**Background**

Machine shops that mill large castings load their machining centres by crane, which ties up a person and leaves the spindle idle. They want a six-axis floor-standing robot arm that takes pallets and raw castings from racks, sets them in the machine and brings them back, unattended, over three shifts.

**Goals**

- Carry 280 kg, gripper included, with its centre of gravity up to 250 mm in front of the tool flange and 250 mm off its axis.
- Reach 3,103 mm from the vertical axis to the wrist centre.
- Bring the wrist to shelves 0.5 to 2.5 m above the foot, 2.5 m from the axis.
- Reach a rack straight behind from either side.
- Turn the three main axes at 90°/s or more and the wrist axes at 110°/s or more.
- Return to a taught point within ±0.3 mm.
- Change grippers unattended. A gripper must stay held if air or power fails, and come off only in a tool stand.

**Constraints**

- Volume: 400 a year.
- Cost: €50,000 to build, without the control cabinet.
- Mass: at most 2,200 kg, for the shops' floor tracks.
- Foot: the track carriage is 800 mm square, with eight M20 anchors at (±255, ±345) and (±345, ±255) mm from the robot's axis. Connections may overhang at the rear.
- Tool flange: ISO 9409-1, 160 mm bolt circle, M12.
- Supply: 400 V three-phase, 15 kVA; compressed air at 5 bar.
- Environment: coolant mist and chips, IP54.

# The design

**What full reach asks of each joint**

The load's centre can lie 270 + 250 = 520 mm ahead of the wrist centre and 250 mm aside, so its radius from there is 577 mm. I allow 130 kg for the wrist, 60 kg for the forearm with its shafts and 12 kg for a tool changer. With a 1,700 mm forearm held level, the moment at the elbow is (280 × 2.28 + 130 × 1.7 + 60 × 0.85 + 12 × 2.0) × 9.81 = 9.2 kN·m. With 3 % for hoses and heavy castings I plan for 9.45.

The lower arm is 1,050 mm long and its shoulder stands 375 mm out and 950 mm up. The elbow lies 200 mm below the forearm's axis, so elbow to wrist centre is 1,712 mm. With the elbow 17° short of straight, the wrist centre is 2,733 mm from the shoulder. With the shoulder 370 mm out that would make 3,103 mm, but only with the line from shoulder to wrist level and the lower arm 79.5° from upright. The arm's range ends at 76°, where the wrist centre is 2,728 mm ahead of the shoulder and the reach would be 5 mm short. From 375 mm out it is 375 + 2,728 = 3,103 mm.

The obvious layout puts the third motor and its reducer at the elbow. The shoulder must then hold the forearm's 9.45 kN·m as well as the weights hung on the elbow, which include 170 kg for its housing and the wrist motors, (652 kg × 1.05 m × sin 76°) × 9.81 = 6.5 kN·m, and about 1 kN·m for the lower arm and rod. That is 17 kN·m before the 136 kg of motor and reducer are counted. A 50 N·m motor through 228:1 gives 50 × 228 × 0.85 = 9.7 kN·m. So I drive the forearm from the shoulder, through a crank, a rod and a lever that form a parallelogram. The shoulder axis then holds 7.5 kN·m and the forearm axis 9.45, and both take the same motor and reducer, which helps the cost.

The price is paid in the rod. Crank and lever have a 320 mm radius, but at full reach they stand 66.3° off square to the rod, so the lever shrinks to 320 × cos 66.3° = 129 mm. The rod then pulls 9.45 / 0.129 = 73 kN. It must also bow back 80 mm to pass the shoulder hub. In its 40 by 98 mm section that gives about 95 MPa in bending and 19 in tension. At the drive's peak of 17.5 kN·m the sum is about 210 MPa, under the 250 at which ductile iron 400-15 yields. Fatigue isn't worked out yet.

Two nested springs in a can behind the shoulder pull the lower arm back whichever way it leans. At the end of travel they pull about 14.4 kN on a 200 mm lever, 2.9 kN·m, so the motor holds 4.6 instead of 7.5 and has more left for acceleration.

**Keeping weight off the front**

Three wrist motors of 14.1 kg at the wrist would add 42.3 × 1.7 × 9.81 = 0.7 kN·m to the forearm axis and take it past 9.7. They go behind the elbow instead, and turn three concentric shafts through 50:90 gears. The outer tube drives a hollow 105:1 reducer for J4. The middle tube drives J5 through a mitre pair and another 105:1. The inner shaft drives J6 through a mitre pair, three spur gears, a second mitre pair and 65:1.

A 13 N·m motor gives 13 × 1.8 × 105 × 0.8 = 1.96 kN·m at J5. The load asks 280 × 0.577 × 9.81 = 1.59, and the tilting parts perhaps 0.15. J4 has 2.0 kN·m for the same load. J6 has 1.2 for 280 × 0.25 × 9.81 = 0.69.

The forearm is cast in A356 with 16 mm walls, 186 mm across at the root and 162 at the tip. The root sees about 24 MPa. Iron would be stiffer, but 57 kg heavier, and its extra 0.4 kN·m would again overload the axis. About 3 mm of sag under load repeats, so points must be taught loaded.

**Passing straight behind**

J1 stands on a 570 mm hollow reducer, with 67 × 112/35 = 214:1 in all. A fixed stop 60 mm wide and a 72 mm dog at 325 mm radius would block 11.6° on either side and leave ±168°. I let the dog tip a rocker from one buffer onto the other, which gives ±185°. At full reach the arm's inertia is about 6,000 kg·m², so the 12.25 kN·m peak takes about one second to bring it to full speed.

**Castings, steel and bought parts**

At 400 a year the patterns spread over enough pieces for sand casting, and hollow sections with bosses and lugs cast on need no welding jigs. The base, turret, arm, crank, rod and wrist housings are ductile iron. Only seats, joint faces and holes are machined. Cored walls, 13 mm in the lower arm, keep the mass down.

Pins are 42CrMo4. Sleeves and drive shafts are C45. The small wrist gears are case-hardened 16MnCr5. The fast gears at the motors are 42CrMo4, hardened by induction so that the blanks stay round. No flanks are ground, which saves money and costs some noise. Hood and junction box are folded sheet.

Two motor sizes serve all six axes. The reducers come with their own main bearings. Rod, elbow and balancer pivots run on pairs of taper rollers preloaded by shims, since play in the rod or the elbow would show at the tool.

**Cables through turning joints**

The harness rises through a 101.6 mm guard tube in J1, runs inside the lower arm and loops past the elbow. The main motors have 10 mm² wires for 32 A at stall. The tool's hoses follow the forearm in a conduit and hang in a 1,740 mm loop, long enough for J6 alone. A turn of J4 the same way brings the need to about 1.9 m, so the loop must grow or the turns be limited. The changer locks itself. Two valves in series, each fed through its own contact of a switch on the changer, must both open before it lets go. The contacts close only at the coded magnet of a tool stand.

**Building it and getting back in**

The turret goes onto the base with the J1 reducer. The lower arm, crank and closed balancer are hoisted in together, then the shoulder reducers are pushed through the cheeks. Elbow housing, rod, forearm and J4 reducer follow, and the wrist is built outward. The three shafts go in from behind before the gear cover and wrist motors. Long bolts in the balancer's two jack holes hold its piston when a pin has to be drawn. Reducers and pivots have grease ports outside.

**Against the brief**

- Payload: to be tested. On estimated masses the other axes can hold it, but J3 needs 9.45 of its 9.7 kN·m, so overweight castings could use up that margin. Weigh them before release, and lighten the wrist if they do.
- Reach: met. With the lower arm at its 76° limit the wrist centre is 3,103 mm out.
- Shelves: met. J3 less J2 is -4° at the low shelf and -47° at the high one, inside the elbow's window of -66.3° to 58°.
- Straight behind: met, ±185°.
- Speed: to be tested under load. Unloaded, the main axes make 110, 105 and 100°/s, the wrist 125, 125 and 205, each within 4,000 rpm at its motor when it turns alone. J3 lifting the full load at 90°/s, forearm level, takes 9.45 × 1.57 / 0.85 = 17.5 kW; whether its 7 kW motor gives that briefly must be worked out.
- Repeatability: to be tested.
- Gripper change: the circuit does what is asked; to be tested on a stand.
- Cost: not costed; quotes at 400 a year must be held against the €50,000. Shared motors and shoulder reducers, castings and unground flanks serve it.
- Mass: met, 1,620 kg specified. The castings may bring it to about 1,820, still inside 2,200.
- Foot and tool flange: met, 800 mm square with all eight anchor holes, and eleven M12 on 160 mm. The sockets and the encoders' battery box overhang the rear edge, by 87 mm at most without plugs.
- Supply: 400 V met by the motors' rating; 5 bar to be confirmed for changer and valves; 15 kVA to be tested, and short of J3's 17.5 kW, so the cabinet must store energy or slow that lift. The motors total 29 kW, so they can't all run flat out together.
- IP54: to be tested.
- Three shifts: not shown. The lives of rod, springs, bearings and reducers must be worked out for the shops' cycle.

Weak spots still open: from 115° of J5 the changer's hose bracket can touch the J4 drum over part of J6's turn, so the controller must bar that zone, which isn't programmed yet.  The balancer springs are unpeened, yet the outer one goes from about 175 MPa upright to 620 at the end of travel; if that range tires it, it needs more coils or thinner wire, and the motor must then hold more.
The gravest: the J1 stop is sized for the drive's peak torque, 12.25 / 0.325 = 38 kN at the dog, but a run-in at full speed carries about 11 kJ, which even over 70 mm, more than the buffer gives through the rocker, takes 11 / 0.07 = 157 kN, so the stop could break and let 280 kg swing on. It misses what a stop is for until buffers, rocker, pin, dog and their seats in base and turret are worked out for that run-in. Before release it must also survive one in a test at full load and reach. The model still has the stop sized for the drive's peak torque.

design.py (build123d, millimetres) builds the pieces and their assembly, and ends with product, the parts list, where each made piece names the folder of its shop programs. Its other words: bodies: what moves as one, the first standing still; joins: how the copies of a body hold; joints: a tree, each at 0 in the pose drawn; stops: copies that meet at the end of a range; loops: pins that close a linkage; couples: gears, screws, belts and cables; followers: pushed along until they touch; springs: their two ends; order: each copy with the way it comes from, and how far; show: about six seconds of the product at work; stands: false if it is held, hung or bolted down; mounted: what a wall, door or bench holds; pushed: stays until it is moved on; yearly: how many are made in a year; spec: the ratings, loads, sizes and flows of such a product; drives: what moves each axis; tools: tool points with their payload; harnesses: wires and cables with their ends, holds and runs, cut to length; tolerances: datums, sizes and fits that matter, by piece. Part 1 of 6:

FILE: design.py
"""Six-axis handling robot with a parallel link and a long forearm: 280 kg, 3,103 mm reach."""

import math
from collections import defaultdict, namedtuple
from contextlib import contextmanager
from functools import cache

from build123d import *


X, Y, Z = Vector(1, 0, 0), Vector(0, 1, 0), Vector(0, 0, 1)
ORIGIN = Vector(0, 0, 0)

# ---- Skeleton. The robot faces -Y.
SHOULDER_OUT, SHOULDER_UP = 375, 950
ARM_LENGTH = 1050
ELBOW_OFFSET = 200
FOREARM_LENGTH = 1700
FLANGE_OUT = 270
CRANK_RADIUS = 320
POSE = {"J1": 0, "J2": -6, "J3": 22, "J4": 32, "J5": 70, "J6": 0}  # J2 from the vertical, J3 from the horizontal
LIMITS = {"J1": (-185, 185), "J2": (-75, 76), "J3": (-90, 134), "J4": (-360, 360), "J5": (-125, 125), "J6": (-360, 360)}
ELBOW_WINDOW = (-66.3, 58)

# ---- House standards
STOCK = 3  # on cast faces that are machined
SPOT_FACE = 2  # under a head that bears on a casting
LEAD_IN = 1  # chamfer of milled seats
EDGE = 0.5  # chamfer of turned edges and milled rims
ARRIS = 1.5  # chamfer or round of the open edges of castings
BRUSHED = 0.3  # break of the cut edges of sheet that is too large to be tumbled
SLIP = 0.04  # off the shaft, for a sliding fit
LOOSE = 0.15  # off a spigot that only has to enter its recess
GRIP = 0.04  # on the shaft, for a press fit
JOURNAL = 0.012  # on a bearing's journal: k5 to m5
HEAVY_JOURNAL = 0.065  # p6, on the crank's hollow journal, round which the arm's load turns
SEAT = -0.02  # on a bore that grips a bearing's outer ring: N7
SLIDING_JOURNAL, FLOATING_SEAT = -0.02, 0.025  # g6 and H7, for the ring that slides when the other is pressed
LIGHT_JOURNAL, LIGHT_SEAT, FREE_SEAT = 0.008, -0.004, 0.008  # k5, K6 and H6: the wrist's thin C3 bearings keep their clearance
SHIM = 0.5  # as drawn; each is picked at assembly from 0.1 to 1
END_PLAY = 0.5  # at the floating end of a row of bearings
PIN_PLAY = 0.2  # at the end of a pin that a cover shuts in
CLEARANCE = {3: 3.4, 4: 4.5, 5: 5.5, 6: 6.6, 8: 9, 10: 11, 12: 13.5, 16: 17.5, 20: 22}
COUNTERBORE = {5: 10, 6: 11, 8: 15, 10: 18, 12: 20, 16: 26}
PITCH = {3: 0.5, 4: 0.7, 5: 0.8, 6: 1, 8: 1.25, 10: 1.5, 12: 1.75, 16: 2, 20: 2.5, 24: 3}
FIXTURE_HOLE = 8  # holds a piece on the machine's table
KEY_W, KEY_L, KEY_SUNK, KEY_PROUD, KEY_FROM_END = 5, 18, 3, 2.3, 11.5  # DIN 6885 A 5 x 5 x 18
KEY_GRIP = 0.02  # off the keyway of a shaft: P9
PRESSURE_ANGLE, BACKLASH, BEVEL_BACKLASH = 20, 0.04, 0.08  # off each gear's teeth: spur gears in modules, shimmed bevels in mm
SPLINE_MODULE, SPLINE_PLAY, SPLINE_L, RELIEF_L, RELIEF_R = 0.8, 0.05, 46, 9, 3.175  # involute splines, and the neck that the hob runs out in
GAUGE_D, GAUGE_DEPTH = 8, 8  # each axis is mastered by a two-pin gauge, which enters both of its links only at zero
SHEET, BEND_R, SHEET_HOLE, HOOD_HOLE = 1.9, 2, 7, 7.5

# ---- Bought drives
Circlet = namedtuple("Circlet", "d count size")  # a bolt circle
Motor = namedtuple("Motor", "side flange bolts spigot shaft reach key stack brake cap cap_d rotor_d socket")
MAIN_MOTOR = Motor(174, 18, Circlet(200, 4, 12), 114.3, 35, 70, 10, 228, 268, 296, 104, 108, 40)
WRIST_MOTOR = Motor(130, 12, Circlet(145, 4, 8), 110, 24, 58, 8, 135, 175, 215, 84, 74, 26)
SOCKET_H = 16

# ---- Polyurethane buffers of the end stops; each gives 40 to 50 % of its height before metal meets
Buffer = namedtuple("Buffer", "d height stud")
J1_BUFFER, SHOULDER_BUFFER, ELBOW_BUFFER = Buffer(80, 80, 12), Buffer(80, 50, 12), Buffer(70, 25, 10)
BUFFER_STUD_L = 14
OVERRUN = 0.5  # degrees from a range's end to its buffer

# ---- Base and J1
FOOT, FOOT_TOP, FOOT_PAD, FOOT_PAD_D, FOOT_PAD_AT = 800, 34, 6, 180, 300
ANCHOR_NEAR, ANCHOR_FAR, ANCHOR_HOLE, ANCHOR_SEAT_D = 255, 345, 24, 44
BASE_D, BASE_WALL, BASE_TOP, BASE_DECK = 470, 16, 215, 36
LIFT_EYE_AT, LIFT_BOSS_D, LIFT_BOSS_TOP = 335, 56, 52  # for four M24 eye bolts
DUCT_W, DUCT_LOW, DUCT_TOP, DUCT_LIP = 350, 10, 190, 26
DUCT_WALL, TRUNK_GLAND_AT, TRUNK_GLAND_D = 10, Vector(-45, 236, 100), 63
PANEL_T, PANEL_GASKET_T, PANEL_GAP, PANEL_BOSS_D = 3.04, 6, 4, 12
J1_CARRIER_D, J1_PILOT_D, J1_FLANGE_D, J1_FLANGE_T, J1_LENGTH, J1_CASE_D = 440, 500, 570, 50, 170, 490
J1_CARRIER_BOLTS, J1_CASE_BOLTS = Circlet(380, 18, 16), Circlet(535, 24, 16)
J1_MODULE, J1_PINION_TEETH, CENTRE_TEETH, J1_MOTOR_ANGLE = 3, 35, 112, 150
CENTRE_GEAR_Z, CENTRE_GEAR_W, CENTRE_BEARING_Z = 390, 28, 424
GUARD_D, GUARD_BORE, GUARD_FLANGE_D, GUARD_FLANGE_T = 115, 101.6, 130, 10
SWING_Y, SWING_Z, SWING_T, SWING_TIP, SWING_W, SWING_HUB, SWING_ANGLE = -300, 62, 31.75, 273, 60, 46, 20
J1_BUFFER_X, J1_BUFFER_Z = 170, 40
STOP_PIN_D, STOP_PIN_L, STOP_HEAD_T, STOP_BOSS_L = 50, 60, 8, 90
DOG_R, DOG_D, DOG_H, DOG_SHANK = 325, 72, 60, 56

# ---- Turret, J2 and J3
TURRET_Z, RING_D, RING_TOP, DOME_D, DOME_TOP, HUB_TOP, J1_MOTOR_Z = 340, 660, 376, 400, 446, 464, 476
CHEEK_D, CHEEK_IN, CHEEK_OUT, CHEEK_BORE = 470, 228, 310, 404
WALL_IN, WALL_OUT, TURRET_REAR = 266, 288, -85
LIP, CHIN = (-630, 775), (-437, 438)  # top and bottom of the front wall, as (y, z)
FORK_PAD, FORK_PAD_X, FORK_PAD_Z, FORK_PAD_H, FORK_HOLES = (-408, -258), 298, 468, 46, (-362, -284, -140)  # seats of the transport brackets: ends and holes along y
CHEEK_PAD = (170, 186)  # on the right cheek's rim: angles from +Y
PLATE_D, PLATE_RIM, PLATE_BOSS, PLATE_BOSS_D, PLATE_SPIGOT_D, PLATE_SPIGOT, PLATE_FLOOR = 464, 16, 30, 310, 410, 12, 6
PLATE_FLOAT = 0.5  # lets the support bearing line up both reducers before the plates are clamped
PLATE_BOLTS = Circlet(438, 16, 12)
SHOULDER_CARRIER_D, SHOULDER_PILOT_D, SHOULDER_FLANGE_D, SHOULDER_FLANGE_T, SHOULDER_SEAT = 310, 340, 395, 41, 175
SHOULDER_CARRIER_BOLTS, SHOULDER_CASE_BOLTS = Circlet(270, 18, 16), Circlet(367, 24, 12)
COVER_W, COVER_H, COVER_ROOT, COVER_END, COVER_TOP, COVER_CORNER, COVER_R = 205, 190, 360, 640, 93, 11, 8
COVER_SCREWS = (60, 170)  # behind the motor's flange
LEDGE, LEDGE_IN, LEDGE_OUT = (58, 188), 203, 235  # the arm's ledge: angles from +Y, radii
BLOCK, BLOCK_OUT = (143, 161), 258  # the block on the crank's rim
J2_STOP_X, J2_PAD_Z, J2_EAR_R, J2_EAR_ANGLE, J3_STOP_X = -178, 212, 252, 234, 200
FOLD_X, FOLD_R, FOLD_ANGLE, STRETCH_AT = 57, 215, -45, Vector(125, 65, 872)  # the elbow's buffers on the lower arm

# ---- Lower arm. A row is z, left, right, front, rear, and the two legs of the front right facet.
ARM_ROWS = [(100, -172, 56, -148, 126, 18, 18), (235, -186, 56, -144, 120, 18, 18), (390, -195, 138, -158, 100, 20, 20),
            (570, -195, 146, -166, 76, 20, 20), (900, -184, 182, -132, 70, 130, 70)]
ARM_WALL, ARM_CORNER = 13, 26
ARM_PAD, ARM_PAD_AT = (90, 40), Vector(148, -5, 408)  # a seat for equipment on its right side
ARM_FLANGE_D, ARM_FLANGE_IN, HUB_D, HUB_RIGHT, HUB_RING_D, HUB_RING_END = 420, 135, 344, 56, 290, 88
FORK_IN, FORK_OUT, FORK_R = 118, 186, 90
HATCH_X, HATCH_Z, HATCH_W, HATCH_H, HATCH_Y = -95, 334, 90, 120, 128
CRANK_D, CRANK_BACK, CRANK_FACE = 450, 150, 210
ROD_T, ROD_DEEP, ROD_BOW, ROD_KNEE = 40, 98, 80, 350
CRANK_FLAT, DENT_Y, DENT_FROM, ELBOW_SQUEEZE = 126, 38, 84, 3  # room for the rod and its upper eye at full reach

# ---- Pivots of the rod and the balancer, and the elbow
Pivot = namedtuple("Pivot", "name bearing seal head_d head_t screws lug_r lug_t eye_d")  # bearing and seal as bore, outside, width
ROD_PIVOT = Pivot("Rod", (65, 100, 23), (80, 100, 7), 124, 12, Circlet(103, 6, 10), 66, 74, 132)
BALANCER_PIVOT = Pivot("Balancer", (50, 90, 21.75), (60, 90, 8), 98, 10, Circlet(80, 4, 8), 55, 48, 128)
EYE_GAP, EYE_W, ROD_X, LEVER_IN, LEVER_OUT = 2, 66, 127, 163, 224
CAP_PILOT_D, CAP_PILOT_L, PIN_FILLET = 25, 6, 1.2
ELBOW_PIN_D, ELBOW_PIN_L, ELBOW_BOSS_W, ELBOW_BOSS_R, ELBOW_LAND = 80, 320, 228, 92, 13
ELBOW_HATCH_W, ELBOW_HATCH_H, ELBOW_HATCH_AT = 140, 70, Vector(0, -94, -ELBOW_OFFSET - 15)
ELBOW_SLEEVE_D, ELBOW_CAP_D, ELBOW_CAP_T, ELBOW_CAP_SCREWS = 100, 176, 14, Circlet(140, 6, 8)
ELBOW_BOLT, ELBOW_BOLT_SUNK = 16, 17  # draws each cap onto the pin, which takes the tapered rollers' thrust off the fork

# ---- Balancer, measured from its rear eye
BALANCER_X, BALANCER_SLOPE, BALANCER_CRANK, BALANCER_SPAN = -15, 10, 200, 930
CAN_D, CAN_WALL, CAN_FROM, CAN_TO, HEAD_SPIGOT, HEAD_T = 190.5, 6.35, 80, 626, 26, 12
PISTON_AT, PISTON_T, PISTON_RIM, PISTON_D, PULL_ROD_D, EYE_NECK, BUSH_D = 128, 20, 14, 175, 38.1, 82, 44.45
Spring = namedtuple("Spring", "d wire coils free step")  # outside, wire, active coils, free length, height of its seats
OUTER_SPRING, INNER_SPRING = Spring(172, 19, 9.5, 520, 0), Spring(124, 14, 13, 490, 6)  # wound right and left; 3.8 kN with the arm upright

# ---- Elbow housing, measured from the forearm's axis above J3
BARREL_D, BARREL_FRONT, BULKHEAD, GEAR_FLOOR, CASE_REAR, GEAR_COVER_T = 312, -85, 62, 95, 172, 16
BARREL_BOSS_D, BARREL_BOSS_Y, BARREL_BOSS_ANGLE = 30, 40, 298
GABLE = [(246, -92), (246, 100), (112, 243)]  # half of the hood's inside, as (x, z)
HOOD_FROM, HOOD_TO, HOOD_SCREW_Y, HOOD_R = 108, 400, 121, 12
WRIST_MODULE, PINION_TEETH, WHEEL_TEETH, WHEEL_W = 2, 50, 90, 18
WHEEL_Y = {"J4": 100, "J5": 124, "J6": 148}
MOTOR_ANGLE = {"J4": 0, "J5": 180, "J6": 270}  # about +Y: right, left, top
BOX_W, BOX_L, BOX_H, BOX_Y, LID_H = 206, 292, 116, 238, 58
BOARD_W, BOARD_L, BOARD_T, BOARD_AT, STANDOFF_H, STANDOFF_D = 110, 96, 1.6, (0, -86), 8, 4.2
CLINCH = {4: (5.4, 7.9, 2), 6: (8.7, 11, 4)}  # shank, body and height of clinch nuts

# ---- Forearm and J4
FOREARM_FLANGE_D, FOREARM_FLANGE_T, FOREARM_PILOT_D, FOREARM_BOLTS = 320, 25, 240, Circlet(280, 24, 12)
FOREARM_ROOT_D, FOREARM_TIP_D, FOREARM_WALL = 186, 162, 16
BAND_D, BAND_FROM, BAND_TO = 280, 276, 350  # the J4 reducer's case, behind the wrist centre
J4_CARRIER_D, J4_CASE_BOLTS, WRIST_BOLTS = 220, Circlet(254, 16, 10), Circlet(196, 24, 10)
Shaft = namedtuple("Shaft", "d wall teeth front rear")  # teeth of its splines, front end behind the wrist centre, rear end behind J3
SHAFTS = {"J4": Shaft(57.15, 5, 69, 345, 93), "J5": Shaft(34.925, 4, 41, 128, 121), "J6": Shaft(17 - SLIP, 0, 19, 36, 160)}
STEADY_AT = {"J5": (-450, -990), "J6": (-200, -560, -920, -1280)}  # bearings between the shafts

# ---- Wrist, measured from the wrist centre
WRIST_FLANGE_D, WRIST_FLANGE_FROM, WRIST_SEAT, PILOT_H = 250, 238, 268, 5
NECK_D, NECK_BORE, HEAD_D, HEAD_RIGHT, J5_FLANGE_D, J5_FLANGE_IN, J5_SEAT = 140, 114, 152, 81, 212, 78, 107
NECK_COVER, NECK_COVER_AT = (47, 7), Vector(0, 160, 67)
FLANGE_POCKETS = [(58, 82), (148, 172)]  # in the J5 flange: angles from +Y
SLEEVE_D, SLEEVE_NOSE_D, SLEEVE_FROM, SLEEVE_SEAT, SLEEVE_FLANGE_D, SLEEVE_FLANGE_T = 120, 106, 66, 200, 150, 11
SLEEVE_SCREWS = Circlet(135, 4, 5)
J5_HUB_END, J5_REAR_BEARING, J6_FRONT_BEARING, J6_HUB_END, J6_INPUT_END = 172, 140, 50, 126, 72
DRUM_D, DRUM_IN, DRUM_OUT, J5_CASE_T, J5_COVER_H = 282, 124, 168, 14, 22
J5_CARRIER_D, J5_PILOT_D, J5_LENGTH, J5_CARRIER_BOLTS, J5_CASE_BOLTS = 196, 236, 84, Circlet(146, 12, 10), Circlet(259, 16, 10)
BEVEL_MODULE, J5_BEVEL, J6_BEVEL = 4, (26, 16), (16, 12)  # teeth and face width
TRANSFER_TEETH, TRANSFER_X, TRANSFER_W, IDLER_PILOT = 36, 113, 18, 8
TRUNNION_FROM, TRUNNION_TO, TRUNNION_D, TRUNNION_SCREWS = 42, 108, 72, Circlet(86, 6, 5)
SLEEVE_SHIM, TRUNNION_LIP, CROSS_PLAY = 0.46, 2, 0.2  # the shim, picked at assembly, sets the mitre gears' backlash
SIDE_IN, SIDE_FLOOR, SIDE_OUT, SIDE_R, SIDE_END_W, SIDE_COVER_T = 84, 108, 142, 78, 132, 12
BRIDGE_ROWS = [(96, -162, 112, 140, 24), (130, -156, 114, 172, 56), (182, -112, 112, 224, 100)]  # out, left, right, height, corner
J6_SEAT, J6_FLANGE_D, J6_FLANGE_T, J6_PILOT_D, J6_PILOT_H, J6_CARRIER_D = 205, 240, 40, 196, 8, 150
J6_CASE_BOLTS, J6_CARRIER_BOLTS = Circlet(218, 16, 8), Circlet(126, 12, 10)
TOOL_D, TOOL_T, TOOL_PILOT_D, TOOL_BOLTS, TOOL_DOWEL = 200, 20, 100, Circlet(160, 12, 12), 12  # ISO 9409-1-160-11-M12
ADAPTER_D, ADAPTER_T, CHANGER_D, CHANGER_T, CHANGER_BOLTS = 236, 22, 204, 50, Circlet(180, 6, 10)
CHANGER_INLET, AIR_MODULES = Vector(-150, -38, -9), (20, 125)  # on the signal module; angles round the changer
CUFF_AT, CUFF_T, CUFF_SCREW_R, CUFF_SCREW_ANGLES = Vector(-150, -138, -ADAPTER_T), 6.35, 110, (210, 223, 236)  # the tool's hose clamp

# ---- Bearings and seals as bore, outside, width
CENTRE_BEARING, SUPPORT_BEARING, TILT_BEARING = (150, 190, 20), (200, 250, 24), (100, 125, 13)
ELBOW_BEARING = (80, 140, 28.25)
B6014, B6909, B6906, B6905, B6912, B6005, B6303 = (70, 110, 20), (45, 68, 12), (30, 47, 9), (25, 42, 9), (60, 85, 13), (25, 47, 12), (17, 47, 14)
STEADIES = {"J5": (35, 44, 5), "J6": (17, 23, 4)}
GUARD_SEAL, ELBOW_SEAL, J4_SEAL = (115, 140, 12), (100, 140, 12), (68, 90, 10)
SUPPORT_OUTER_SEAL, SUPPORT_INNER_SEAL = (220, 250, 15), (200, 230, 15)
WHEEL_SEALS = {"J4": (70, 100, 10), "J5": (45, 62, 8), "J6": (30, 42, 7)}
J5_HUB_SEAL, J6_HUB_SEAL, TILT_SEAL, HUB_COVER = (60, 85, 8), (25, 37, 7), (100, 120, 8), (19, 6)
SEAL_GAP = 2  # between a seal and its bearing
O_CORD, O_GROOVE, MOTOR_O_RING, GUARD_O_RING = 2.65, (3.6, 2.1), (118, 0, 1), 125  # the groove's width and depth squeeze the cord by 21 %

# ---- Cable clips and hose clamps, by their bores
CLIP_WALL, CLIP_W, CLIP_FOOT = 3, 15, 4
TRUNK_CLIP, ARM_CLIP, SIDE_CLIP, BOX_CLIP, HOSE_D = 40, 25, 17, 15, 28
HOSE_CLAMP_Y, HOSE_LEAN, HOSE_PAD = (-450, -1030), -15, 107
HOSE_CLAMP_H, HOSE_CLAMP_L, HOSE_CLAMP_W, HOSE_CLAMP_PITCH, HOSE_PLATE_T = 21, 59, 30, 40, 3  # DIN 3015-1, group 4; half its height


# ================================================================ Frames and features

def plane(at, axis):
    """A plane through a point; its x runs along X, or along Y where X is its normal."""
    axis = Vector(axis).normalized()
    return Plane(Vector(at), x_dir=Y if abs(axis.X) > 0.999 else X - axis * axis.X, z_dir=axis)


def polar(at, axis, radius, angle):
    turn = math.radians(angle)
    return plane(at, axis).from_local_coords((radius * math.cos(turn), radius * math.sin(turn), 0))


def circle_of(bolts, at=ORIGIN, axis=Z, phase=0.5):
    return [polar(at, axis, bolts.d / 2, (k + phase) * 360 / bolts.count) for k in range(bolts.count)]


def point(frame, at=ORIGIN):
    return (frame * Pos(Vector(at))).position


def way(frame, axis):
    return point(frame, axis) - frame.position


WORLD = Location()
J2_AT = Vector(0, -SHOULDER_OUT, SHOULDER_UP)
ARM = Pos(J2_AT) * Rot(POSE["J2"], 0, 0)
CRANK = Pos(J2_AT) * Rot(POSE["J3"], 0, 0)
ROD = Pos(point(CRANK, Y * CRANK_RADIUS)) * Rot(POSE["J2"], 0, 0)
FORE = Pos(point(ARM, Z * ARM_LENGTH)) * Rot(POSE["J3"], 0, 0) * Pos(Z * ELBOW_OFFSET)
WRIST = FORE * Pos(-Y * FOREARM_LENGTH) * Rot(0, POSE["J4"], 0)
TILT = WRIST * Rot(POSE["J5"], 0, 0)
TOOL = TILT * Rot(0, POSE["J6"], 0)

ELBOW_AT = -Z * ELBOW_OFFSET
ROD_TOP = ELBOW_AT + Y * CRANK_RADIUS
J1_MOTOR_AT = polar(Z * J1_MOTOR_Z, Z, J1_MODULE * (J1_PINION_TEETH + CENTRE_TEETH) / 2, J1_MOTOR_ANGLE)
WRIST_MOTOR_AT = {j: polar(ORIGIN, Y, WRIST_MODULE * (PINION_TEETH + WHEEL_TEETH) / 2, a) for j, a in MOTOR_ANGLE.items()}
TRANSFER_PITCH = WRIST_MODULE * TRANSFER_TEETH
IDLER_AT, APEX = -Y * TRANSFER_PITCH, -Y * 2 * TRANSFER_PITCH
BALANCER_PIN = polar(X * BALANCER_X, X, BALANCER_CRANK, -BALANCER_SLOPE)
BALANCER_REAR = polar(J2_AT + X * BALANCER_X, X, BALANCER_SPAN, -BALANCER_SLOPE)
BALANCER_LINE = point(ARM, BALANCER_PIN) - BALANCER_REAR
BALANCER = plane(BALANCER_REAR, BALANCER_LINE).location
BALANCER_DRAWN = BALANCER_LINE.length - (BALANCER_SPAN - BALANCER_CRANK)
PULL_ROD_L = BALANCER_SPAN - BALANCER_CRANK - EYE_NECK - PISTON_AT - PISTON_T
SPRING_FITTED = CAN_TO - HEAD_SPIGOT - PISTON_AT - PISTON_T - BALANCER_DRAWN

# Machined features. Their axis points out of the metal.
Facing = namedtuple("Facing", "name spots axis d inner rise spigot", defaults=(0, STOCK, False))  # a ring cut down to its spots
Land = namedtuple("Land", "name at axis width height")  # a joint face, inside this rectangle
Boring = namedtuple("Boring", "name spots axis d depth cored fit", defaults=(0, True))
Drilling = namedtuple("Drilling", "name spots axis d depth kind pitch sink", defaults=("drill", 0, 0))  # kind: drill, tap, ream, fixture; sink: chamfer of a mouth that stays open
Rim = namedtuple("Rim", "name spots axis d side", defaults=(1,))  # a round edge that the chamfer mill breaks, outside (1) or inside (-1)
Round = namedtuple("Round", "outer inner", defaults=((),))  # a turned piece: steps of (diameter, from, to)


def disc(at, axis, d, length, mode=Mode.ADD):
    with Locations(plane(at, axis)):
        Cylinder(d / 2, length, align=(Align.CENTER, Align.CENTER, Align.MIN), mode=mode)


def block(xs, ys, zs, mode=Mode.ADD):
    with Locations((min(xs), min(ys), min(zs))):
        Box(*(abs(b - a) for a, b in (xs, ys, zs)), align=Align.MIN, mode=mode)


def outline(points, mode=Mode.ADD):
    """A polygon in the open sketch; a third number is that corner's radius."""
    corners = [p[:2] for p in points]
    if sum(a[0] * b[1] - a[1] * b[0] for a, b in zip(corners, corners[1:] + corners[:1])) < 0:
        corners.reverse()
    with BuildSketch() as shape:
        Polygon(*corners, align=None)
        for u, v, radius in (p for p in points if len(p) == 3):
            fillet(shape.vertices().sort_by_distance((u, v, 0))[0], radius)
    add(shape.sketch, mode=mode)


def prism(points, axis, start, end, mode=Mode.ADD):
    """An outline in (y, z), (x, z) or (x, y), extruded along X, Y or Z."""
    base = Plane.YZ if axis == X else Plane.XZ if axis == Y else Plane.XY
    with BuildSketch(Plane(axis * start, x_dir=base.x_dir, z_dir=base.z_dir)) as shape:
        outline(points)
    extrude(shape.sketch, amount=abs(end - start), dir=axis * math.copysign(1, end - start), mode=mode)


def turned(points, at=ORIGIN, axis=Z, mode=Mode.ADD, arc=(0, 360)):
    """An outline of (diameter, height) points, revolved about the axis."""
    out = polar(ORIGIN, axis, 1, arc[0])
    with BuildSketch(Plane(Vector(at), x_dir=out, z_dir=out.cross(axis))) as half:
        outline([(d / 2, *rest) for d, *rest in points])
    revolve(half.sketch, Axis(at, axis), arc[1] - arc[0], mode=mode)


def sector(at, radii, xs, arc, mode=Mode.ADD, rim=()):
    """Part of a ring about X; rim holds the radius of its outer edges, if they are rounded."""
    turned([(2 * radii[0], xs[0]), (2 * radii[1], xs[0], *rim), (2 * radii[1], xs[1], *rim), (2 * radii[0], xs[1])], at, X, mode, arc)


def slab(points, axis, start, end):
    """A cast rib, pad or lever: a prism with the edges of both its faces broken."""
    with BuildPart() as piece:
        prism(points, axis, start, end)
        levels = piece.edges().group_by(Axis(ORIGIN, axis))
        chamfer(levels[0] + levels[-1], ARRIS)
    add(piece.part)


def boss(at, axis, d, length):
    """A cast round with both its rims broken."""
    turned([(0, 0), (d - 2 * ARRIS, 0), (d, ARRIS), (d, length - ARRIS), (d - 2 * ARRIS, length), (0, length)], at, axis)


def faced_rim(d, face, side=1):
    """The cast chamfer round a face that is cut; it runs deeper than the stock, so the cutter leaves no square edge."""
    return [(d, face - side * ARRIS), (d - 2 * (ARRIS + STOCK), face + side * STOCK)][::side]


def mirrored(half):
    return half + [(-u, *rest) for u, *rest in reversed(half)]


def contour(steps, side):
    """The (diameter, height) points of turned steps, outside (1) or inside (-1), with chamfered edges."""
    points, cut = [], 2 * side * EDGE
    for k, (d, start, end) in enumerate(steps):
        lead = d and (k == 0 or side * (d - steps[k - 1][0]) > 2.5 * EDGE)
        tail = d and (k == len(steps) - 1 or side * (d - steps[k + 1][0]) > 2.5 * EDGE)
        points += [(d - cut, start), (d, start + EDGE)] if lead else [(d, start)]
        points += [(d, end - EDGE), (d - cut, end)] if tail else [(d, end)]
    return points


def lathe(shape):
    inner = shape.inner or [(0, shape.outer[0][1], shape.outer[-1][2])]
    turned(contour(shape.outer, 1) + contour(inner, -1)[::-1])


def machine(*features):
    """Cuts faces, seats and holes out of the open part."""
    for f in features:
        with BuildPart() as cutter:
            if isinstance(f, Land):
                block((-f.width / 2, f.width / 2), (-f.height / 2, f.height / 2), (0, STOCK + 1))
            elif isinstance(f, Facing):
                nose = [(f.inner - 4 * LEAD_IN, f.rise + LEAD_IN), (f.inner, f.rise - LEAD_IN)] if f.spigot else [(f.inner, f.rise + LEAD_IN)]
                turned([(f.inner, 0), (f.d, 0), (f.d, f.rise + LEAD_IN), *nose])
            elif isinstance(f, Rim):
                turned([(f.d + f.side * EDGE * out, EDGE * up) for out, up in ((-4, 1), (1, -1.5), (1, 1))])
            elif isinstance(f, Boring) and f.fit:
                turned([(0, -f.depth), (f.d, -f.depth), (f.d, -LEAD_IN), (f.d + 2 * LEAD_IN, 0), (0, 0)])
            elif isinstance(f, Drilling) and f.sink:
                turned([(0, -f.depth), (f.d, -f.depth), (f.d, -f.sink), (f.d + 2 * f.sink, 0), (0, 0)])
            elif isinstance(f, Drilling) and f.d > 25:  # a large drill leaves its point
                turned([(0, -f.depth - 0.3 * f.d), (f.d, -f.depth), (f.d, 0), (0, 0)])
            else:
                disc(ORIGIN, -Z, f.d, f.depth)
        with Locations(*[plane(at, f.axis) for at in ([f.at] if isinstance(f, Land) else f.spots)]):
            add(cutter.part, mode=Mode.SUBTRACT)


def tapped(name, spots, axis, size, depth, pitch=0, sink=0):
    return Drilling(name, spots, axis, size, depth, "tap", pitch or PITCH[size], sink)


def grease_port(at, axis, depth):
    return [Drilling("grease way", [at], axis, 5, depth), tapped("grease port", [at], axis, 10, 9, 1)]


def on_rim(at, axis, d, angle):
    """A point of a rim, and the way out there."""
    return polar(at, axis, d / 2, angle), polar(ORIGIN, axis, 1, angle)


GAUGE_ANGLE = {"J1": 128, "J2": 70, "J3": 44, "J4": 135, "J5": 270, "J6": 191.25}


def gauge_hole(joint, at, axis, d):
    spot, out = on_rim(at, axis, d, GAUGE_ANGLE[joint])
    return Drilling(f"{joint} mastering hole", [spot], out, GAUGE_D, GAUGE_DEPTH, "ream")


def sunk_holes(name, spots, axis, size, depth, sunk):
    return [Drilling(name, spots, axis, CLEARANCE[size], depth), Boring(f"{name} counterbores", spots, axis, COUNTERBORE[size], sunk, 0, False)]


def finished(blank, features):
    with BuildPart() as piece:
        add(blank)
        machine(*features)
    return piece.part


class Pad(namedtuple("Pad", "at out")):
    """A face of an end stop, across a link's swing about X: its middle and the way it looks."""

    def facing(self, buffer, frame):
        """The face at the buffer's other end, in the frame where this one's link touches it."""
        return Pad(point(frame, self.at + self.out * buffer.height), way(frame, -self.out))

    def corner(self, along, behind=0):
        """A point of its section as (y, z)."""
        return tuple(self.at + self.out.cross(X) * along - self.out * behind)[1:]

    def stud_hole(self, buffer):
        return tapped("buffer stud", [self.at], self.out, buffer.stud, BUFFER_STUD_L + 2)


def radial_pad(x, radius, angle, side):
    return Pad(polar(X * x, X, radius, angle), polar(ORIGIN, X, 1, angle + 90 * side))


def at_stop(limits, side, at=ORIGIN):
    return Pos(at) * Rot(limits[side > 0] + side * OVERRUN, 0, 0)


# The pads that strike, and the seats of their buffers. J3 ends downward where J2 and the elbow both do
J2_PADS = {-1: Pad(Vector(J2_STOP_X, HATCH_Y, J2_PAD_Z), Y), 1: radial_pad(J2_STOP_X, J2_EAR_R, J2_EAR_ANGLE, 1)}
J2_SEATS = {side: pad.facing(SHOULDER_BUFFER, at_stop(LIMITS["J2"], side, J2_AT)) for side, pad in J2_PADS.items()}
J3_PAD = Pad(Vector(J3_STOP_X, CRANK_RADIUS, -ROD_PIVOT.lug_r - 2), -Z)
J3_SEAT = J3_PAD.facing(SHOULDER_BUFFER, at_stop(LIMITS["J3"], -1, J2_AT))
STRETCH_SEAT, FOLD_SEAT = Pad(STRETCH_AT, Y), radial_pad(FOLD_X, FOLD_R, FOLD_ANGLE, -1)
STRETCH_PAD = STRETCH_SEAT.facing(ELBOW_BUFFER, Pos(ELBOW_AT) * at_stop(ELBOW_WINDOW, -1, Z * ARM_LENGTH).inverse())
FOLD_PAD = FOLD_SEAT.facing(ELBOW_BUFFER, at_stop(ELBOW_WINDOW, 1).inverse())


class Clip(namedtuple("Clip", "seat normal along bore")):
    """A P-clip: the point of the seat under the bundle, the seat's normal and the bundle's direction."""

    @property
    def plane(self):
        return Plane(self.seat, x_dir=Vector(self.along).cross(self.normal), z_dir=self.normal)

    @property
    def screw(self):
        return self.plane.from_local_coords((self.bore / 2 + 10, 0, 0))

    @property
    def centre(self):
        return self.plane.from_local_coords((0, 0, self.bore / 2 + CLIP_WALL))


CLIPS = {  # each in the frame of the link that carries it
    "post": Clip(Vector(0, -135, 545), Z, -Y, TRUNK_CLIP),
    "fin": Clip(Vector(-111, -262, 690), X, Vector(0, -0.4, 0.9), ARM_CLIP),
    "right": Clip(Vector(296, TURRET_REAR, 690), Y, Z, SIDE_CLIP),
    "left": Clip(Vector(-296, TURRET_REAR, 690), Y, -Z, SIDE_CLIP),
    "rib": Clip(Vector(HATCH_X, -16, HATCH_Z), Y, Z, ARM_CLIP),
    "flank": Clip(Vector(-206, -50, 780), -X, Z, ARM_CLIP),
    "gable": Clip(Vector(-222, 116, GABLE[0][1]), -Z, -Y, ARM_CLIP),
    "box": Clip(Vector(BOX_W / 2, -BOX_L / 2 + 25, 14), X, -Y, BOX_CLIP),
}


# ================================================================ Castings

CORNERS = [(1, 1), (-1, 1), (-1, -1), (1, -1)]
FOOT_PADS = [Vector(u, v, 0) * FOOT_PAD_AT for u, v in CORNERS]
ANCHORS = [Vector(u * a, v * b, FOOT_TOP) for u, v in CORNERS for a, b in ((ANCHOR_NEAR, ANCHOR_FAR), (ANCHOR_FAR, ANCHOR_NEAR))]
LIFT_EYES = [Vector(u * LIFT_EYE_AT, v * LIFT_EYE_AT, LIFT_BOSS_TOP) for u, v in CORNERS]
PANEL_BACK = FOOT / 2 + PANEL_GAP
PANEL_SCREWS = [Vector(side * x, PANEL_BACK, z) for side in (1, -1) for x in (60, (DUCT_W - DUCT_LIP) / 2) for z in (DUCT_LOW + DUCT_LIP / 2, DUCT_TOP - DUCT_LIP / 2)]
DUCT_MOUTH = mirrored([(DUCT_W / 2 - DUCT_LIP, DUCT_LOW + DUCT_LIP, 10), (DUCT_W / 2 - DUCT_LIP, DUCT_TOP - DUCT_LIP, 10)])
SWING_AT = Vector(0, SWING_Y, SWING_Z)
J1_CARRIER_HOLES = circle_of(J1_CARRIER_BOLTS, phase=0)
J1_SEATS = [Pad(Vector(side * J1_BUFFER_X, SWING_Y - 16, J1_BUFFER_Z), Z) for side in (1, -1)]
BASE_CUTS = [
    Drilling("fixture holes", [Vector(u * 310, v * 190, FOOT_TOP) for u, v in CORNERS], Z, FIXTURE_HOLE, FOOT_TOP, "fixture", sink=EDGE),
    Facing("foot pads", FOOT_PADS, -Z, FOOT_PAD_D + 4),
    Facing("deck rim", [Z * (BASE_TOP + 6)], Z, BASE_D + 4, J1_CARRIER_D - 10),
    Boring("carrier seat", [Z * (BASE_TOP + 6)], Z, J1_CARRIER_D, 6, GUARD_BORE),
    Boring("guard tube seat", [Z * BASE_TOP], Z, GUARD_FLANGE_D, GUARD_FLANGE_T, GUARD_BORE),
    Boring("anchor spot faces", ANCHORS, Z, ANCHOR_SEAT_D, SPOT_FACE, 0, False),
    Rim("anchor spot faces", ANCHORS, Z, ANCHOR_SEAT_D, -1),
    Drilling("anchor holes for M20", [at - Z * SPOT_FACE for at in ANCHORS], Z, ANCHOR_HOLE, FOOT_TOP, sink=EDGE),
    Drilling("carrier bolts", [at + Z * BASE_TOP for at in J1_CARRIER_HOLES], Z, CLEARANCE[16], BASE_DECK + 1),
    Boring("carrier bolt spot faces", [at + Z * (BASE_TOP - BASE_DECK) for at in J1_CARRIER_HOLES], -Z, COUNTERBORE[16], SPOT_FACE, 0, False),
    tapped("connector plate screws", PANEL_SCREWS, Y, 6, 14),
    Drilling("stop pin", [SWING_AT], -Y, STOP_PIN_D, STOP_PIN_L),
    tapped("stop pin bolt", [SWING_AT + Y * STOP_PIN_L], -Y, 12, STOP_BOSS_L - STOP_PIN_L + 4),
    *[seat.stud_hole(J1_BUFFER) for seat in J1_SEATS],
    Facing("eye bolt seats", LIFT_EYES, Z, LIFT_BOSS_D + 4),
    tapped("eye bolts", LIFT_EYES, Z, 24, 38, sink=EDGE),
    gauge_hole("J1", Z * (BASE_TOP - 14), Z, BASE_D),
]


@cache
def base_casting():
    half, room = FOOT / 2, BASE_D - 2 * BASE_WALL
    with BuildPart() as rib:
        slab([(225, 30), (470, 30), (470, 44), (225, 150)], Y, -9, 9)
    with BuildPart() as base:
        claw = [(275, 110, 60), (half, 215, 40), (half, half, 70), (215, half, 40), (110, 275, 60)]
        prism([(c * x - s * y, s * x + c * y, r) for c, s in ((1, 0), (0, 1), (-1, 0), (0, -1)) for x, y, r in claw], Z, FOOT_PAD, FOOT_TOP)
        fillet(base.edges().group_by(Axis.Z)[-1], 6)
        chamfer(base.edges().group_by(Axis.Z)[0], ARRIS)
        for pad in FOOT_PADS:
            turned([(0, -STOCK), *faced_rim(FOOT_PAD_D, 0, -1), (FOOT_PAD_D, FOOT_PAD), (0, FOOT_PAD)], pad)
        top = BASE_TOP + 6 + STOCK
        turned([(0, FOOT_PAD), (BASE_D + 40, FOOT_PAD), (BASE_D + 40, FOOT_TOP), (BASE_D, FOOT_TOP + 30, 30), *faced_rim(BASE_D, top - STOCK), (0, top)])
        with PolarLocations(0, len(CORNERS), 45):  # ribs to the feet
            add(rib.part)
        for at in LIFT_EYES:
            turned([(0, -27), (LIFT_BOSS_D, -27), *faced_rim(LIFT_BOSS_D, 0), (0, STOCK)], at)
        slab(mirrored([(DUCT_W / 2, DUCT_LOW, 3), (DUCT_W / 2, DUCT_TOP, 12)]), Y, 140, half)  # cable duct
        for at in PANEL_SCREWS:  # the plate stops on these, with its gasket squeezed
            disc(at, -Y, PANEL_BOSS_D, PANEL_GAP)
        turned([(0, 0), (88, 0, 3), (96, 72), (64, STOP_BOSS_L), (0, STOP_BOSS_L)], SWING_AT, Y)  # boss of the swing stop
        for seat in J1_SEATS:
            boss(seat.at, -Z, J1_BUFFER.d + 16, J1_BUFFER_Z - FOOT_PAD)
        turned([(0, 0), (room + 2 * (FOOT_PAD + ARRIS), 0), (room, FOOT_PAD + ARRIS), (room, BASE_TOP - BASE_DECK, 12), (330, BASE_TOP - BASE_DECK),
                (290, BASE_TOP - 18), (GUARD_BORE, BASE_TOP - 18, ARRIS), (GUARD_BORE, BASE_TOP + STOCK), (J1_CARRIER_D - 2 * STOCK, BASE_TOP + STOCK),
                (J1_CARRIER_D - 2 * STOCK, top), (0, top)], mode=Mode.SUBTRACT)
        prism(mirrored([(DUCT_W / 2 - 14, 24, 8), (DUCT_W / 2 - 14, DUCT_TOP - 14, 8)]), Y, 100, half - 22, Mode.SUBTRACT)
        prism(DUCT_MOUTH, Y, 300, half, Mode.SUBTRACT)
        boss(SWING_AT + Y * STOP_BOSS_L, -Y, 40, 18)
        block((4 - DUCT_W / 2, DUCT_W / 2 - 4), (TRUNK_GLAND_AT.Y - DUCT_WALL, TRUNK_GLAND_AT.Y), (DUCT_LOW + 4, DUCT_TOP - 4))  # shuts the sockets' room
        disc(TRUNK_GLAND_AT, -Y, TRUNK_GLAND_D + 2, DUCT_WALL, Mode.SUBTRACT)
    return base.part


def make_base():
    return finished(base_casting(), BASE_CUTS)


def lug_reach(pivot):
    """From a lug's outer face to the middle of its eye."""
    return pivot.lug_t + EYE_GAP + EYE_W / 2


def lug_cuts(pivot, face, axis):
    """The seat of a flanged pivot pin in its lug."""
    shank, size = pivot.seal[0], pivot.screws.size
    return [Facing(f"{pivot.name} lug", [face], axis, pivot.head_d + 6, shank - 10),
            Boring(f"{pivot.name} pin bore", [face], axis, shank, pivot.lug_t + 1, shank - 2 * STOCK),
            tapped(f"{pivot.name} pin screws", circle_of(pivot.screws, face, axis), axis, size, size + 10)]


def lug_boss(pivot, face, axis):
    disc(face, axis, pivot.head_d + 2, STOCK)
    disc(face + axis * STOCK, -axis, pivot.seal[0] - 2 * STOCK, pivot.lug_t + STOCK, Mode.SUBTRACT)


TAIL_FACE = BALANCER_REAR - X * lug_reach(BALANCER_PIVOT)
DOG_AT = Vector(0, DOG_R, TURRET_Z)
J1_GREASE = [on_rim(Z * (BASE_TOP + 36), Z, J1_CASE_D, 120), (polar(Z * DOME_TOP, Z, 150, 330), Z)]  # in low through the reducer, out at the top
GEAR_ROOF, SEAL_ROOF = 428, 447  # of the rooms under the turret's dome
TURRET_CUTS = [
    Drilling("fixture holes", [polar(Z * RING_TOP, Z, 301, a) for a in (4, 60, 120, 176)], Z, FIXTURE_HOLE, 36, "fixture", sink=EDGE),
    Drilling("drain holes", [Vector(side * 215, -240, RING_TOP + 22) for side in (1, -1)], Z, FIXTURE_HOLE, 58, "fixture", sink=EDGE),
    *[Drilling("fixture holes", [side * WALL_OUT + Vector(0, y, z) for y, z in ((-170, 500), (-360, 520), (-160, 690), (-490, 680))],
               side, FIXTURE_HOLE, 26, "fixture", sink=EDGE) for side in (X, -X)],
    Facing("reducer face", [Z * TURRET_Z], -Z, J1_FLANGE_D + 10, J1_PILOT_D - 10),
    Facing("stop dog seat", [DOG_AT], -Z, DOG_D + 42, DOG_SHANK - 10),
    Boring("stop dog bore", [DOG_AT], -Z, DOG_SHANK, DOG_SHANK + 1, DOG_SHANK - 2 * STOCK),
    Boring("reducer pilot", [Z * TURRET_Z], -Z, J1_PILOT_D, 16, J1_PILOT_D - 2 * STOCK),
    Facing("centre bearing boss", [Z * CENTRE_BEARING_Z], -Z, 224, 160),
    Boring("centre bearing seat", [Z * CENTRE_BEARING_Z], -Z, CENTRE_BEARING[1] + FLOATING_SEAT, CENTRE_BEARING[2] + END_PLAY, 170),
    Facing("J1 motor seat", [J1_MOTOR_AT], Z, 244, 100),
    Boring("J1 motor pilot", [J1_MOTOR_AT], Z, MAIN_MOTOR.spigot, 22, 108),
    Facing("seal boss", [Z * HUB_TOP], Z, 176, 116),
    Boring("guard seal seat", [Z * HUB_TOP], Z, *GUARD_SEAL[1:], 124),
    *[cut for side in (X, -X) for cut in (
        Facing("cheek face", [J2_AT + side * CHEEK_OUT], side, CHEEK_D + 4, CHEEK_BORE - 4),
        Rim("cheek", [J2_AT + side * CHEEK_OUT], side, CHEEK_D),
        Boring("motor plate seat", [J2_AT + side * CHEEK_OUT], side, PLATE_SPIGOT_D, PLATE_SPIGOT + 2, CHEEK_BORE),
        tapped("motor plate bolts", circle_of(PLATE_BOLTS, J2_AT + side * CHEEK_OUT, side), side, 12, 24))],
    *lug_cuts(BALANCER_PIVOT, TAIL_FACE, -X),
    tapped("reducer bolts", circle_of(J1_CASE_BOLTS, Z * TURRET_Z), -Z, 16, 28),
    tapped("J1 motor bolts", circle_of(MAIN_MOTOR.bolts, J1_MOTOR_AT), Z, 12, 22),
    *grease_port(*J1_GREASE[1], 20),
    *[tapped("transport bolts", [side * FORK_PAD_X + Vector(0, y, FORK_PAD_Z) for y in FORK_HOLES], side, 16, 20, sink=EDGE) for side in (X, -X)],
    *[seat.stud_hole(SHOULDER_BUFFER) for seat in (*J2_SEATS.values(), J3_SEAT)],
    gauge_hole("J1", Z * (RING_TOP - 17), Z, RING_D),
    *[gauge_hole(joint, J2_AT + side * (CHEEK_IN + 18), X, CHEEK_D) for joint, side in (("J2", -X), ("J3", X))],
    *[tapped("clip screw", [CLIPS[c].screw], CLIPS[c].normal, 6, 12) for c in ("post", "fin", "right", "left")],
]

@cache
def turret_casting():
    y, z = J2_AT.Y, J2_AT.Z
    with BuildPart() as turret:
        # The tub: two side walls and the leaning front wall
        prism([(-290, RING_TOP - 2), (TURRET_REAR - 4, RING_TOP - 2), (TURRET_REAR - 4, 770), (y + 222, z + 30), (y - 230, z - 12), LIP, CHIN],
              X, -WALL_OUT, WALL_OUT)
        fillet([e for e in turret.edges() if e.center().Y < -300 and RING_TOP < e.center().Z < z - 50], 16)
        with BuildPart(mode=Mode.SUBTRACT) as room:
            prism([(-284, RING_TOP + 22, 40), (CHIN[0] + 16, CHIN[1] + 17, 30), (LIP[0] + 26, LIP[1]), (LIP[0] + 26, 1300), (0, 1300), (0, RING_TOP + 22)],
                  X, -WALL_IN, WALL_IN)
            fillet([e for e in room.edges() if abs(e.center().X) > WALL_IN - 1], 12)
        prism(mirrored([(CHEEK_IN, LIP[1], 20), (CHEEK_IN, 1300)]), Y, -700, y, Mode.SUBTRACT)
        fillet(turret.edges().filter_by(Axis.X).sort_by_distance((0, *LIP))[0], ARRIS)
        for side in (1, -1):
            turned([(0, CHEEK_IN), (CHEEK_D, CHEEK_IN, 6), (CHEEK_D, CHEEK_OUT + STOCK), (0, CHEEK_OUT + STOCK)], J2_AT, X * side)
            slab([(TURRET_REAR - 42, RING_TOP - 4), (10, RING_TOP - 4), (TURRET_REAR, 480, 140), (TURRET_REAR, 772, 200), (y + 230, z + 20), (y + 190, z),
                  (TURRET_REAR - 42, 765, 160)], X, side * (WALL_IN - 2), side * (CHEEK_OUT - 2))  # rear rib
            slab([(side * x, h) for x, h in ((WALL_IN + 3, 394), (WALL_IN + 3, 530), (WALL_IN - 22, 446), (WALL_IN - 64, 394))],
                 Y, TURRET_REAR - 36, TURRET_REAR - 6)  # its knee
            slab([(FORK_PAD[u > 0], FORK_PAD_Z + v * FORK_PAD_H / 2, 14) for u, v in CORNERS], X, side * (WALL_OUT - 4), side * FORK_PAD_X)
            boss(Vector(side * FORK_PAD_X, FORK_HOLES[-1], FORK_PAD_Z), X * -side, FORK_PAD_H, 14)
        sector(J2_AT, (CHEEK_D / 2 - 4, CHEEK_D / 2 + 14), (CHEEK_IN + 14, CHEEK_OUT - 10), CHEEK_PAD, rim=[ARRIS])
        # Seats for the buffers of J2 and J3
        back, ahead, half = J2_SEATS[-1], J2_SEATS[1], SHOULDER_BUFFER.d / 2 + 2
        corners = [ahead.corner(-half), back.corner(half, 30), back.corner(half), back.corner(-half), ahead.corner(half)]
        slab([(*at, 2) for at in corners[:3]] + corners[3:], X, -WALL_IN - 6, J2_STOP_X + half)
        sector(J2_AT, (CHEEK_D / 2 - 12, CHEEK_D / 2 + 40), (-WALL_IN - 4, -CHEEK_IN - 2), (-52, -20))
        slab([(*J3_SEAT.corner(-half), 2), J3_SEAT.corner(half), J3_SEAT.corner(half, 8), J3_SEAT.corner(-half, 56)], X, J3_STOP_X - half, WALL_IN + 4)
        disc(J2_AT - X * 400, X, CHEEK_BORE, 800, Mode.SUBTRACT)
        # The cheek is cored out behind its pad
        sector(J2_AT, (CHEEK_BORE / 2 - 4, CHEEK_BORE / 2 + 12), (CHEEK_IN + 18, CHEEK_OUT - 22), (CHEEK_PAD[0] + 2, CHEEK_PAD[1] - 2), Mode.SUBTRACT, rim=[8])
        # Ring and dome over the J1 gears
        low = TURRET_Z - STOCK
        turned([(0, low), *faced_rim(J1_FLANGE_D + 6, TURRET_Z, -1), (J1_FLANGE_D + 6, TURRET_Z + 6), (RING_D, TURRET_Z + 6, 4), (RING_D, RING_TOP, 8),
                (J1_FLANGE_D + 6, RING_TOP, 8), (J1_FLANGE_D - 14, 406, 14), (DOME_D + 10, 410, 14), (DOME_D - 6, DOME_TOP, 16),
                (236, DOME_TOP, 6), (226, HUB_TOP - 4, 6), (170, HUB_TOP - 4), *faced_rim(170, HUB_TOP), (0, HUB_TOP + STOCK)])
        for side in (1, -1):  # flats, so that it lies on a cheek while the other is bored
            flat, under = CHEEK_OUT - 1, TURRET_Z + 6
            section = [(flat - ARRIS, under), (flat, under + ARRIS), (flat, RING_TOP - ARRIS), (flat - ARRIS / 2, RING_TOP), (RING_D, RING_TOP), (RING_D, under)]
            prism([(side * x, h) for x, h in section], Y, -150, 150, Mode.SUBTRACT)
        turned([(DOG_SHANK - 2 * STOCK, -STOCK), *faced_rim(DOG_D + 38, 0, -1), (DOG_D + 38, DOG_SHANK, 6), (DOG_SHANK - 2 * STOCK, DOG_SHANK)], DOG_AT)
        disc(DOG_AT, Z, DOG_SHANK - 2 * STOCK, DOG_SHANK, Mode.SUBTRACT)
        turned([(0, -116), (170, -116), (170, -70, 20), (238, -32, 8), *faced_rim(238, 0), (0, STOCK)], J1_MOTOR_AT)
        # Tail for the balancer
        ty, tz, r, thick = BALANCER_REAR.Y, BALANCER_REAR.Z, BALANCER_PIVOT.lug_r, BALANCER_PIVOT.lug_t
        slab([(150, 400), (290, 356), (328, 372), (ty + 48, tz - 190, 150), (ty + r - 1, tz), (ty - r + 1, tz), (ty - r, tz - 150, 60), (184, 441)],
             X, TAIL_FACE.X, TAIL_FACE.X + thick)
        boss(TAIL_FACE, X, 2 * r, thick)
        lug_boss(BALANCER_PIVOT, TAIL_FACE, -X)
        # Seats of the cable clips
        post, fin = CLIPS["post"].seat, CLIPS["fin"].seat
        slab([(-48, 430), (22, 430), (16, post.Z, 4), (-42, post.Z, 4)], Y, post.Y - 10, post.Y + 10)
        slab([(fin.Y - 20, 390), (fin.Y + 70, 390), (fin.Y + 36, fin.Z + 26, 10), (fin.Y - 42, fin.Z + 6, 12)], X, fin.X - 18, fin.X)
        # Room for the reducer, the gears and the guard tube
        turned([(0, low), (J1_PILOT_D - 2 * STOCK, low), (J1_PILOT_D - 2 * STOCK, 390, 4), (356, 390), (356, GEAR_ROOF, 4), (220, GEAR_ROOF),
                (220, CENTRE_BEARING_Z - STOCK), (176, CENTRE_BEARING_Z - STOCK), (176, SEAL_ROOF), (124, SEAL_ROOF), (124, 500), (0, 500)],
               mode=Mode.SUBTRACT)
        turned([(0, -92), (122, -92, 3), (122, -70), (160, -44, 8), (160, -22, 8), (122, -20), (108, -20), (108, 10), (0, 10)],
               J1_MOTOR_AT, mode=Mode.SUBTRACT)  # cored out under the motor's seat, for an even wall
    return turret.part


def make_turret():
    return finished(turret_casting(), TURRET_CUTS)


PLATE_GREASE = [Vector(0, -104, PLATE_BOSS), Vector(104, 0, PLATE_BOSS)]
MOTOR_PLATE_CUTS = [
    Drilling("fixture holes", circle_of(Circlet(364, 4, 8), Z * (PLATE_RIM - 4)), Z, FIXTURE_HOLE, 30, "fixture"),
    Facing("flange and spigot", [ORIGIN], -Z, PLATE_D + 4, PLATE_SPIGOT_D - PLATE_FLOAT, PLATE_SPIGOT, True),
    Boring("carrier seat", [-Z * PLATE_SPIGOT], -Z, SHOULDER_CARRIER_D, PLATE_SPIGOT - PLATE_FLOOR, 100),
    Facing("motor face", [Z * PLATE_BOSS], Z, PLATE_BOSS_D + 6, 100),
    Facing("bolt rim", [Z * PLATE_RIM], Z, PLATE_D + 4, 400),
    Boring("motor pilot", [Z * PLATE_BOSS], Z, MAIN_MOTOR.spigot, PLATE_BOSS + PLATE_FLOOR + 1, 104),
    Drilling("carrier bolts", circle_of(SHOULDER_CARRIER_BOLTS, Z * PLATE_BOSS), Z, CLEARANCE[16], PLATE_BOSS + PLATE_FLOOR + 1),
    tapped("motor bolts", circle_of(MAIN_MOTOR.bolts, Z * PLATE_BOSS), Z, 12, 21),
    Drilling("cheek bolts", circle_of(PLATE_BOLTS, Z * PLATE_RIM), Z, CLEARANCE[12], PLATE_RIM + 1),
    *[cut for at in PLATE_GREASE for cut in grease_port(at, Z, 38)],
]


@cache
def motor_plate_casting():
    top, rim, floor = PLATE_BOSS + STOCK, PLATE_RIM + STOCK, -PLATE_FLOOR - STOCK
    with BuildPart() as plate:
        turned([(105, floor), (SHOULDER_CARRIER_D - 7, floor), (SHOULDER_CARRIER_D - 6, -PLATE_SPIGOT), (PLATE_SPIGOT_D + 5, -PLATE_SPIGOT),
                (PLATE_SPIGOT_D + 7, -STOCK), (PLATE_D + 1, -STOCK), (PLATE_D - 1, rim), (412, rim), (400, PLATE_RIM - 4, 4),
                (PLATE_BOSS_D + 16, PLATE_RIM - 4, 6), (PLATE_BOSS_D, top), (108, top), (104, -STOCK)])
    return plate.part


def make_motor_plate():
    return finished(motor_plate_casting(), MOTOR_PLATE_CUTS)


def arm_section(row, wall):
    z, left, right, front, rear, across, back = row
    left, right, front, rear, radius = left + wall, right - wall, front + wall, rear - wall, ARM_CORNER - wall
    with BuildSketch(Plane.XY.offset(z)) as section:
        outline([(left, front, radius), (right - across, front, radius), (right, front + back, radius), (right, rear, radius), (left, rear, radius)])
    return section.sketch


ARM_LUG = BALANCER_PIN + X * lug_reach(BALANCER_PIVOT)
SUPPORT_X = HUB_RING_END - SUPPORT_OUTER_SEAL[2] - SEAL_GAP  # the support bearing's outer face
SUPPORT_FLOOR = SUPPORT_X - SUPPORT_BEARING[2] - SEAL_GAP
SUPPORT_CORE = SUPPORT_INNER_SEAL[1] - 2 * STOCK
SUPPORT_GREASE = on_rim(X * (SUPPORT_X + SEAL_GAP / 2), X, HUB_RING_D, 35)
HATCH_SCREWS = [Vector(HATCH_X + u * (HATCH_W / 2 + 8), HATCH_Y, HATCH_Z + v * (HATCH_H / 2 + 6)) for u, v in CORNERS]
LOWER_ARM_CUTS = [
    Drilling("fixture holes", [polar(-X * (SHOULDER_SEAT + SHOULDER_FLANGE_T), X, 222, a) for a in (140, 228)], -X, FIXTURE_HOLE, 76, "fixture", sink=EDGE),
    *[Drilling("fixture holes", [side * (FORK_OUT - 4) + Vector(0, y, 940) for y in (-45, 35)], side, FIXTURE_HOLE, 70, "fixture", sink=EDGE) for side in (X, -X)],
    Facing("reducer face", [-X * SHOULDER_SEAT], -X, 2 * LEDGE_IN - 4, SHOULDER_PILOT_D - 10, 12),
    Boring("reducer pilot", [-X * SHOULDER_SEAT], -X, SHOULDER_PILOT_D, 14, SHOULDER_PILOT_D - 2 * STOCK),
    Facing("support ring", [X * HUB_RING_END], X, HUB_RING_D + 2, SUPPORT_CORE - 6),
    Boring("support bearing seat", [X * HUB_RING_END], X, SUPPORT_BEARING[1] + SEAT, HUB_RING_END - SUPPORT_FLOOR, SUPPORT_CORE),
    Boring("support seal seat", [X * SUPPORT_FLOOR], X, *SUPPORT_INNER_SEAL[1:], SUPPORT_CORE),
    *grease_port(*SUPPORT_GREASE, 22),
    gauge_hole("J2", -X * (SHOULDER_SEAT + 24), X, 2 * LEDGE_OUT),
    *[cut for side in (X, -X) for cut in (
        Facing("fork face", [side * FORK_OUT + Z * ARM_LENGTH], side, 2 * FORK_R + 2, ELBOW_SLEEVE_D - 10),
        Boring("elbow cap seat", [side * FORK_OUT + Z * ARM_LENGTH], side, ELBOW_SLEEVE_D, FORK_OUT - FORK_IN + 1, ELBOW_SLEEVE_D - 2 * STOCK),
        tapped("elbow cap screws", circle_of(ELBOW_CAP_SCREWS, side * FORK_OUT + Z * ARM_LENGTH, side), side, 8, 18))],
    *lug_cuts(BALANCER_PIVOT, ARM_LUG, X),
    tapped("reducer bolts", circle_of(SHOULDER_CASE_BOLTS, -X * SHOULDER_SEAT, X), -X, 12, 24),
    *[seat.stud_hole(ELBOW_BUFFER) for seat in (STRETCH_SEAT, FOLD_SEAT)],
    tapped("hatch screws", HATCH_SCREWS, Y, 6, 12),
    *[tapped("clip screw", [CLIPS[c].screw], CLIPS[c].normal, 6, 12) for c in ("rib", "flank")],
]
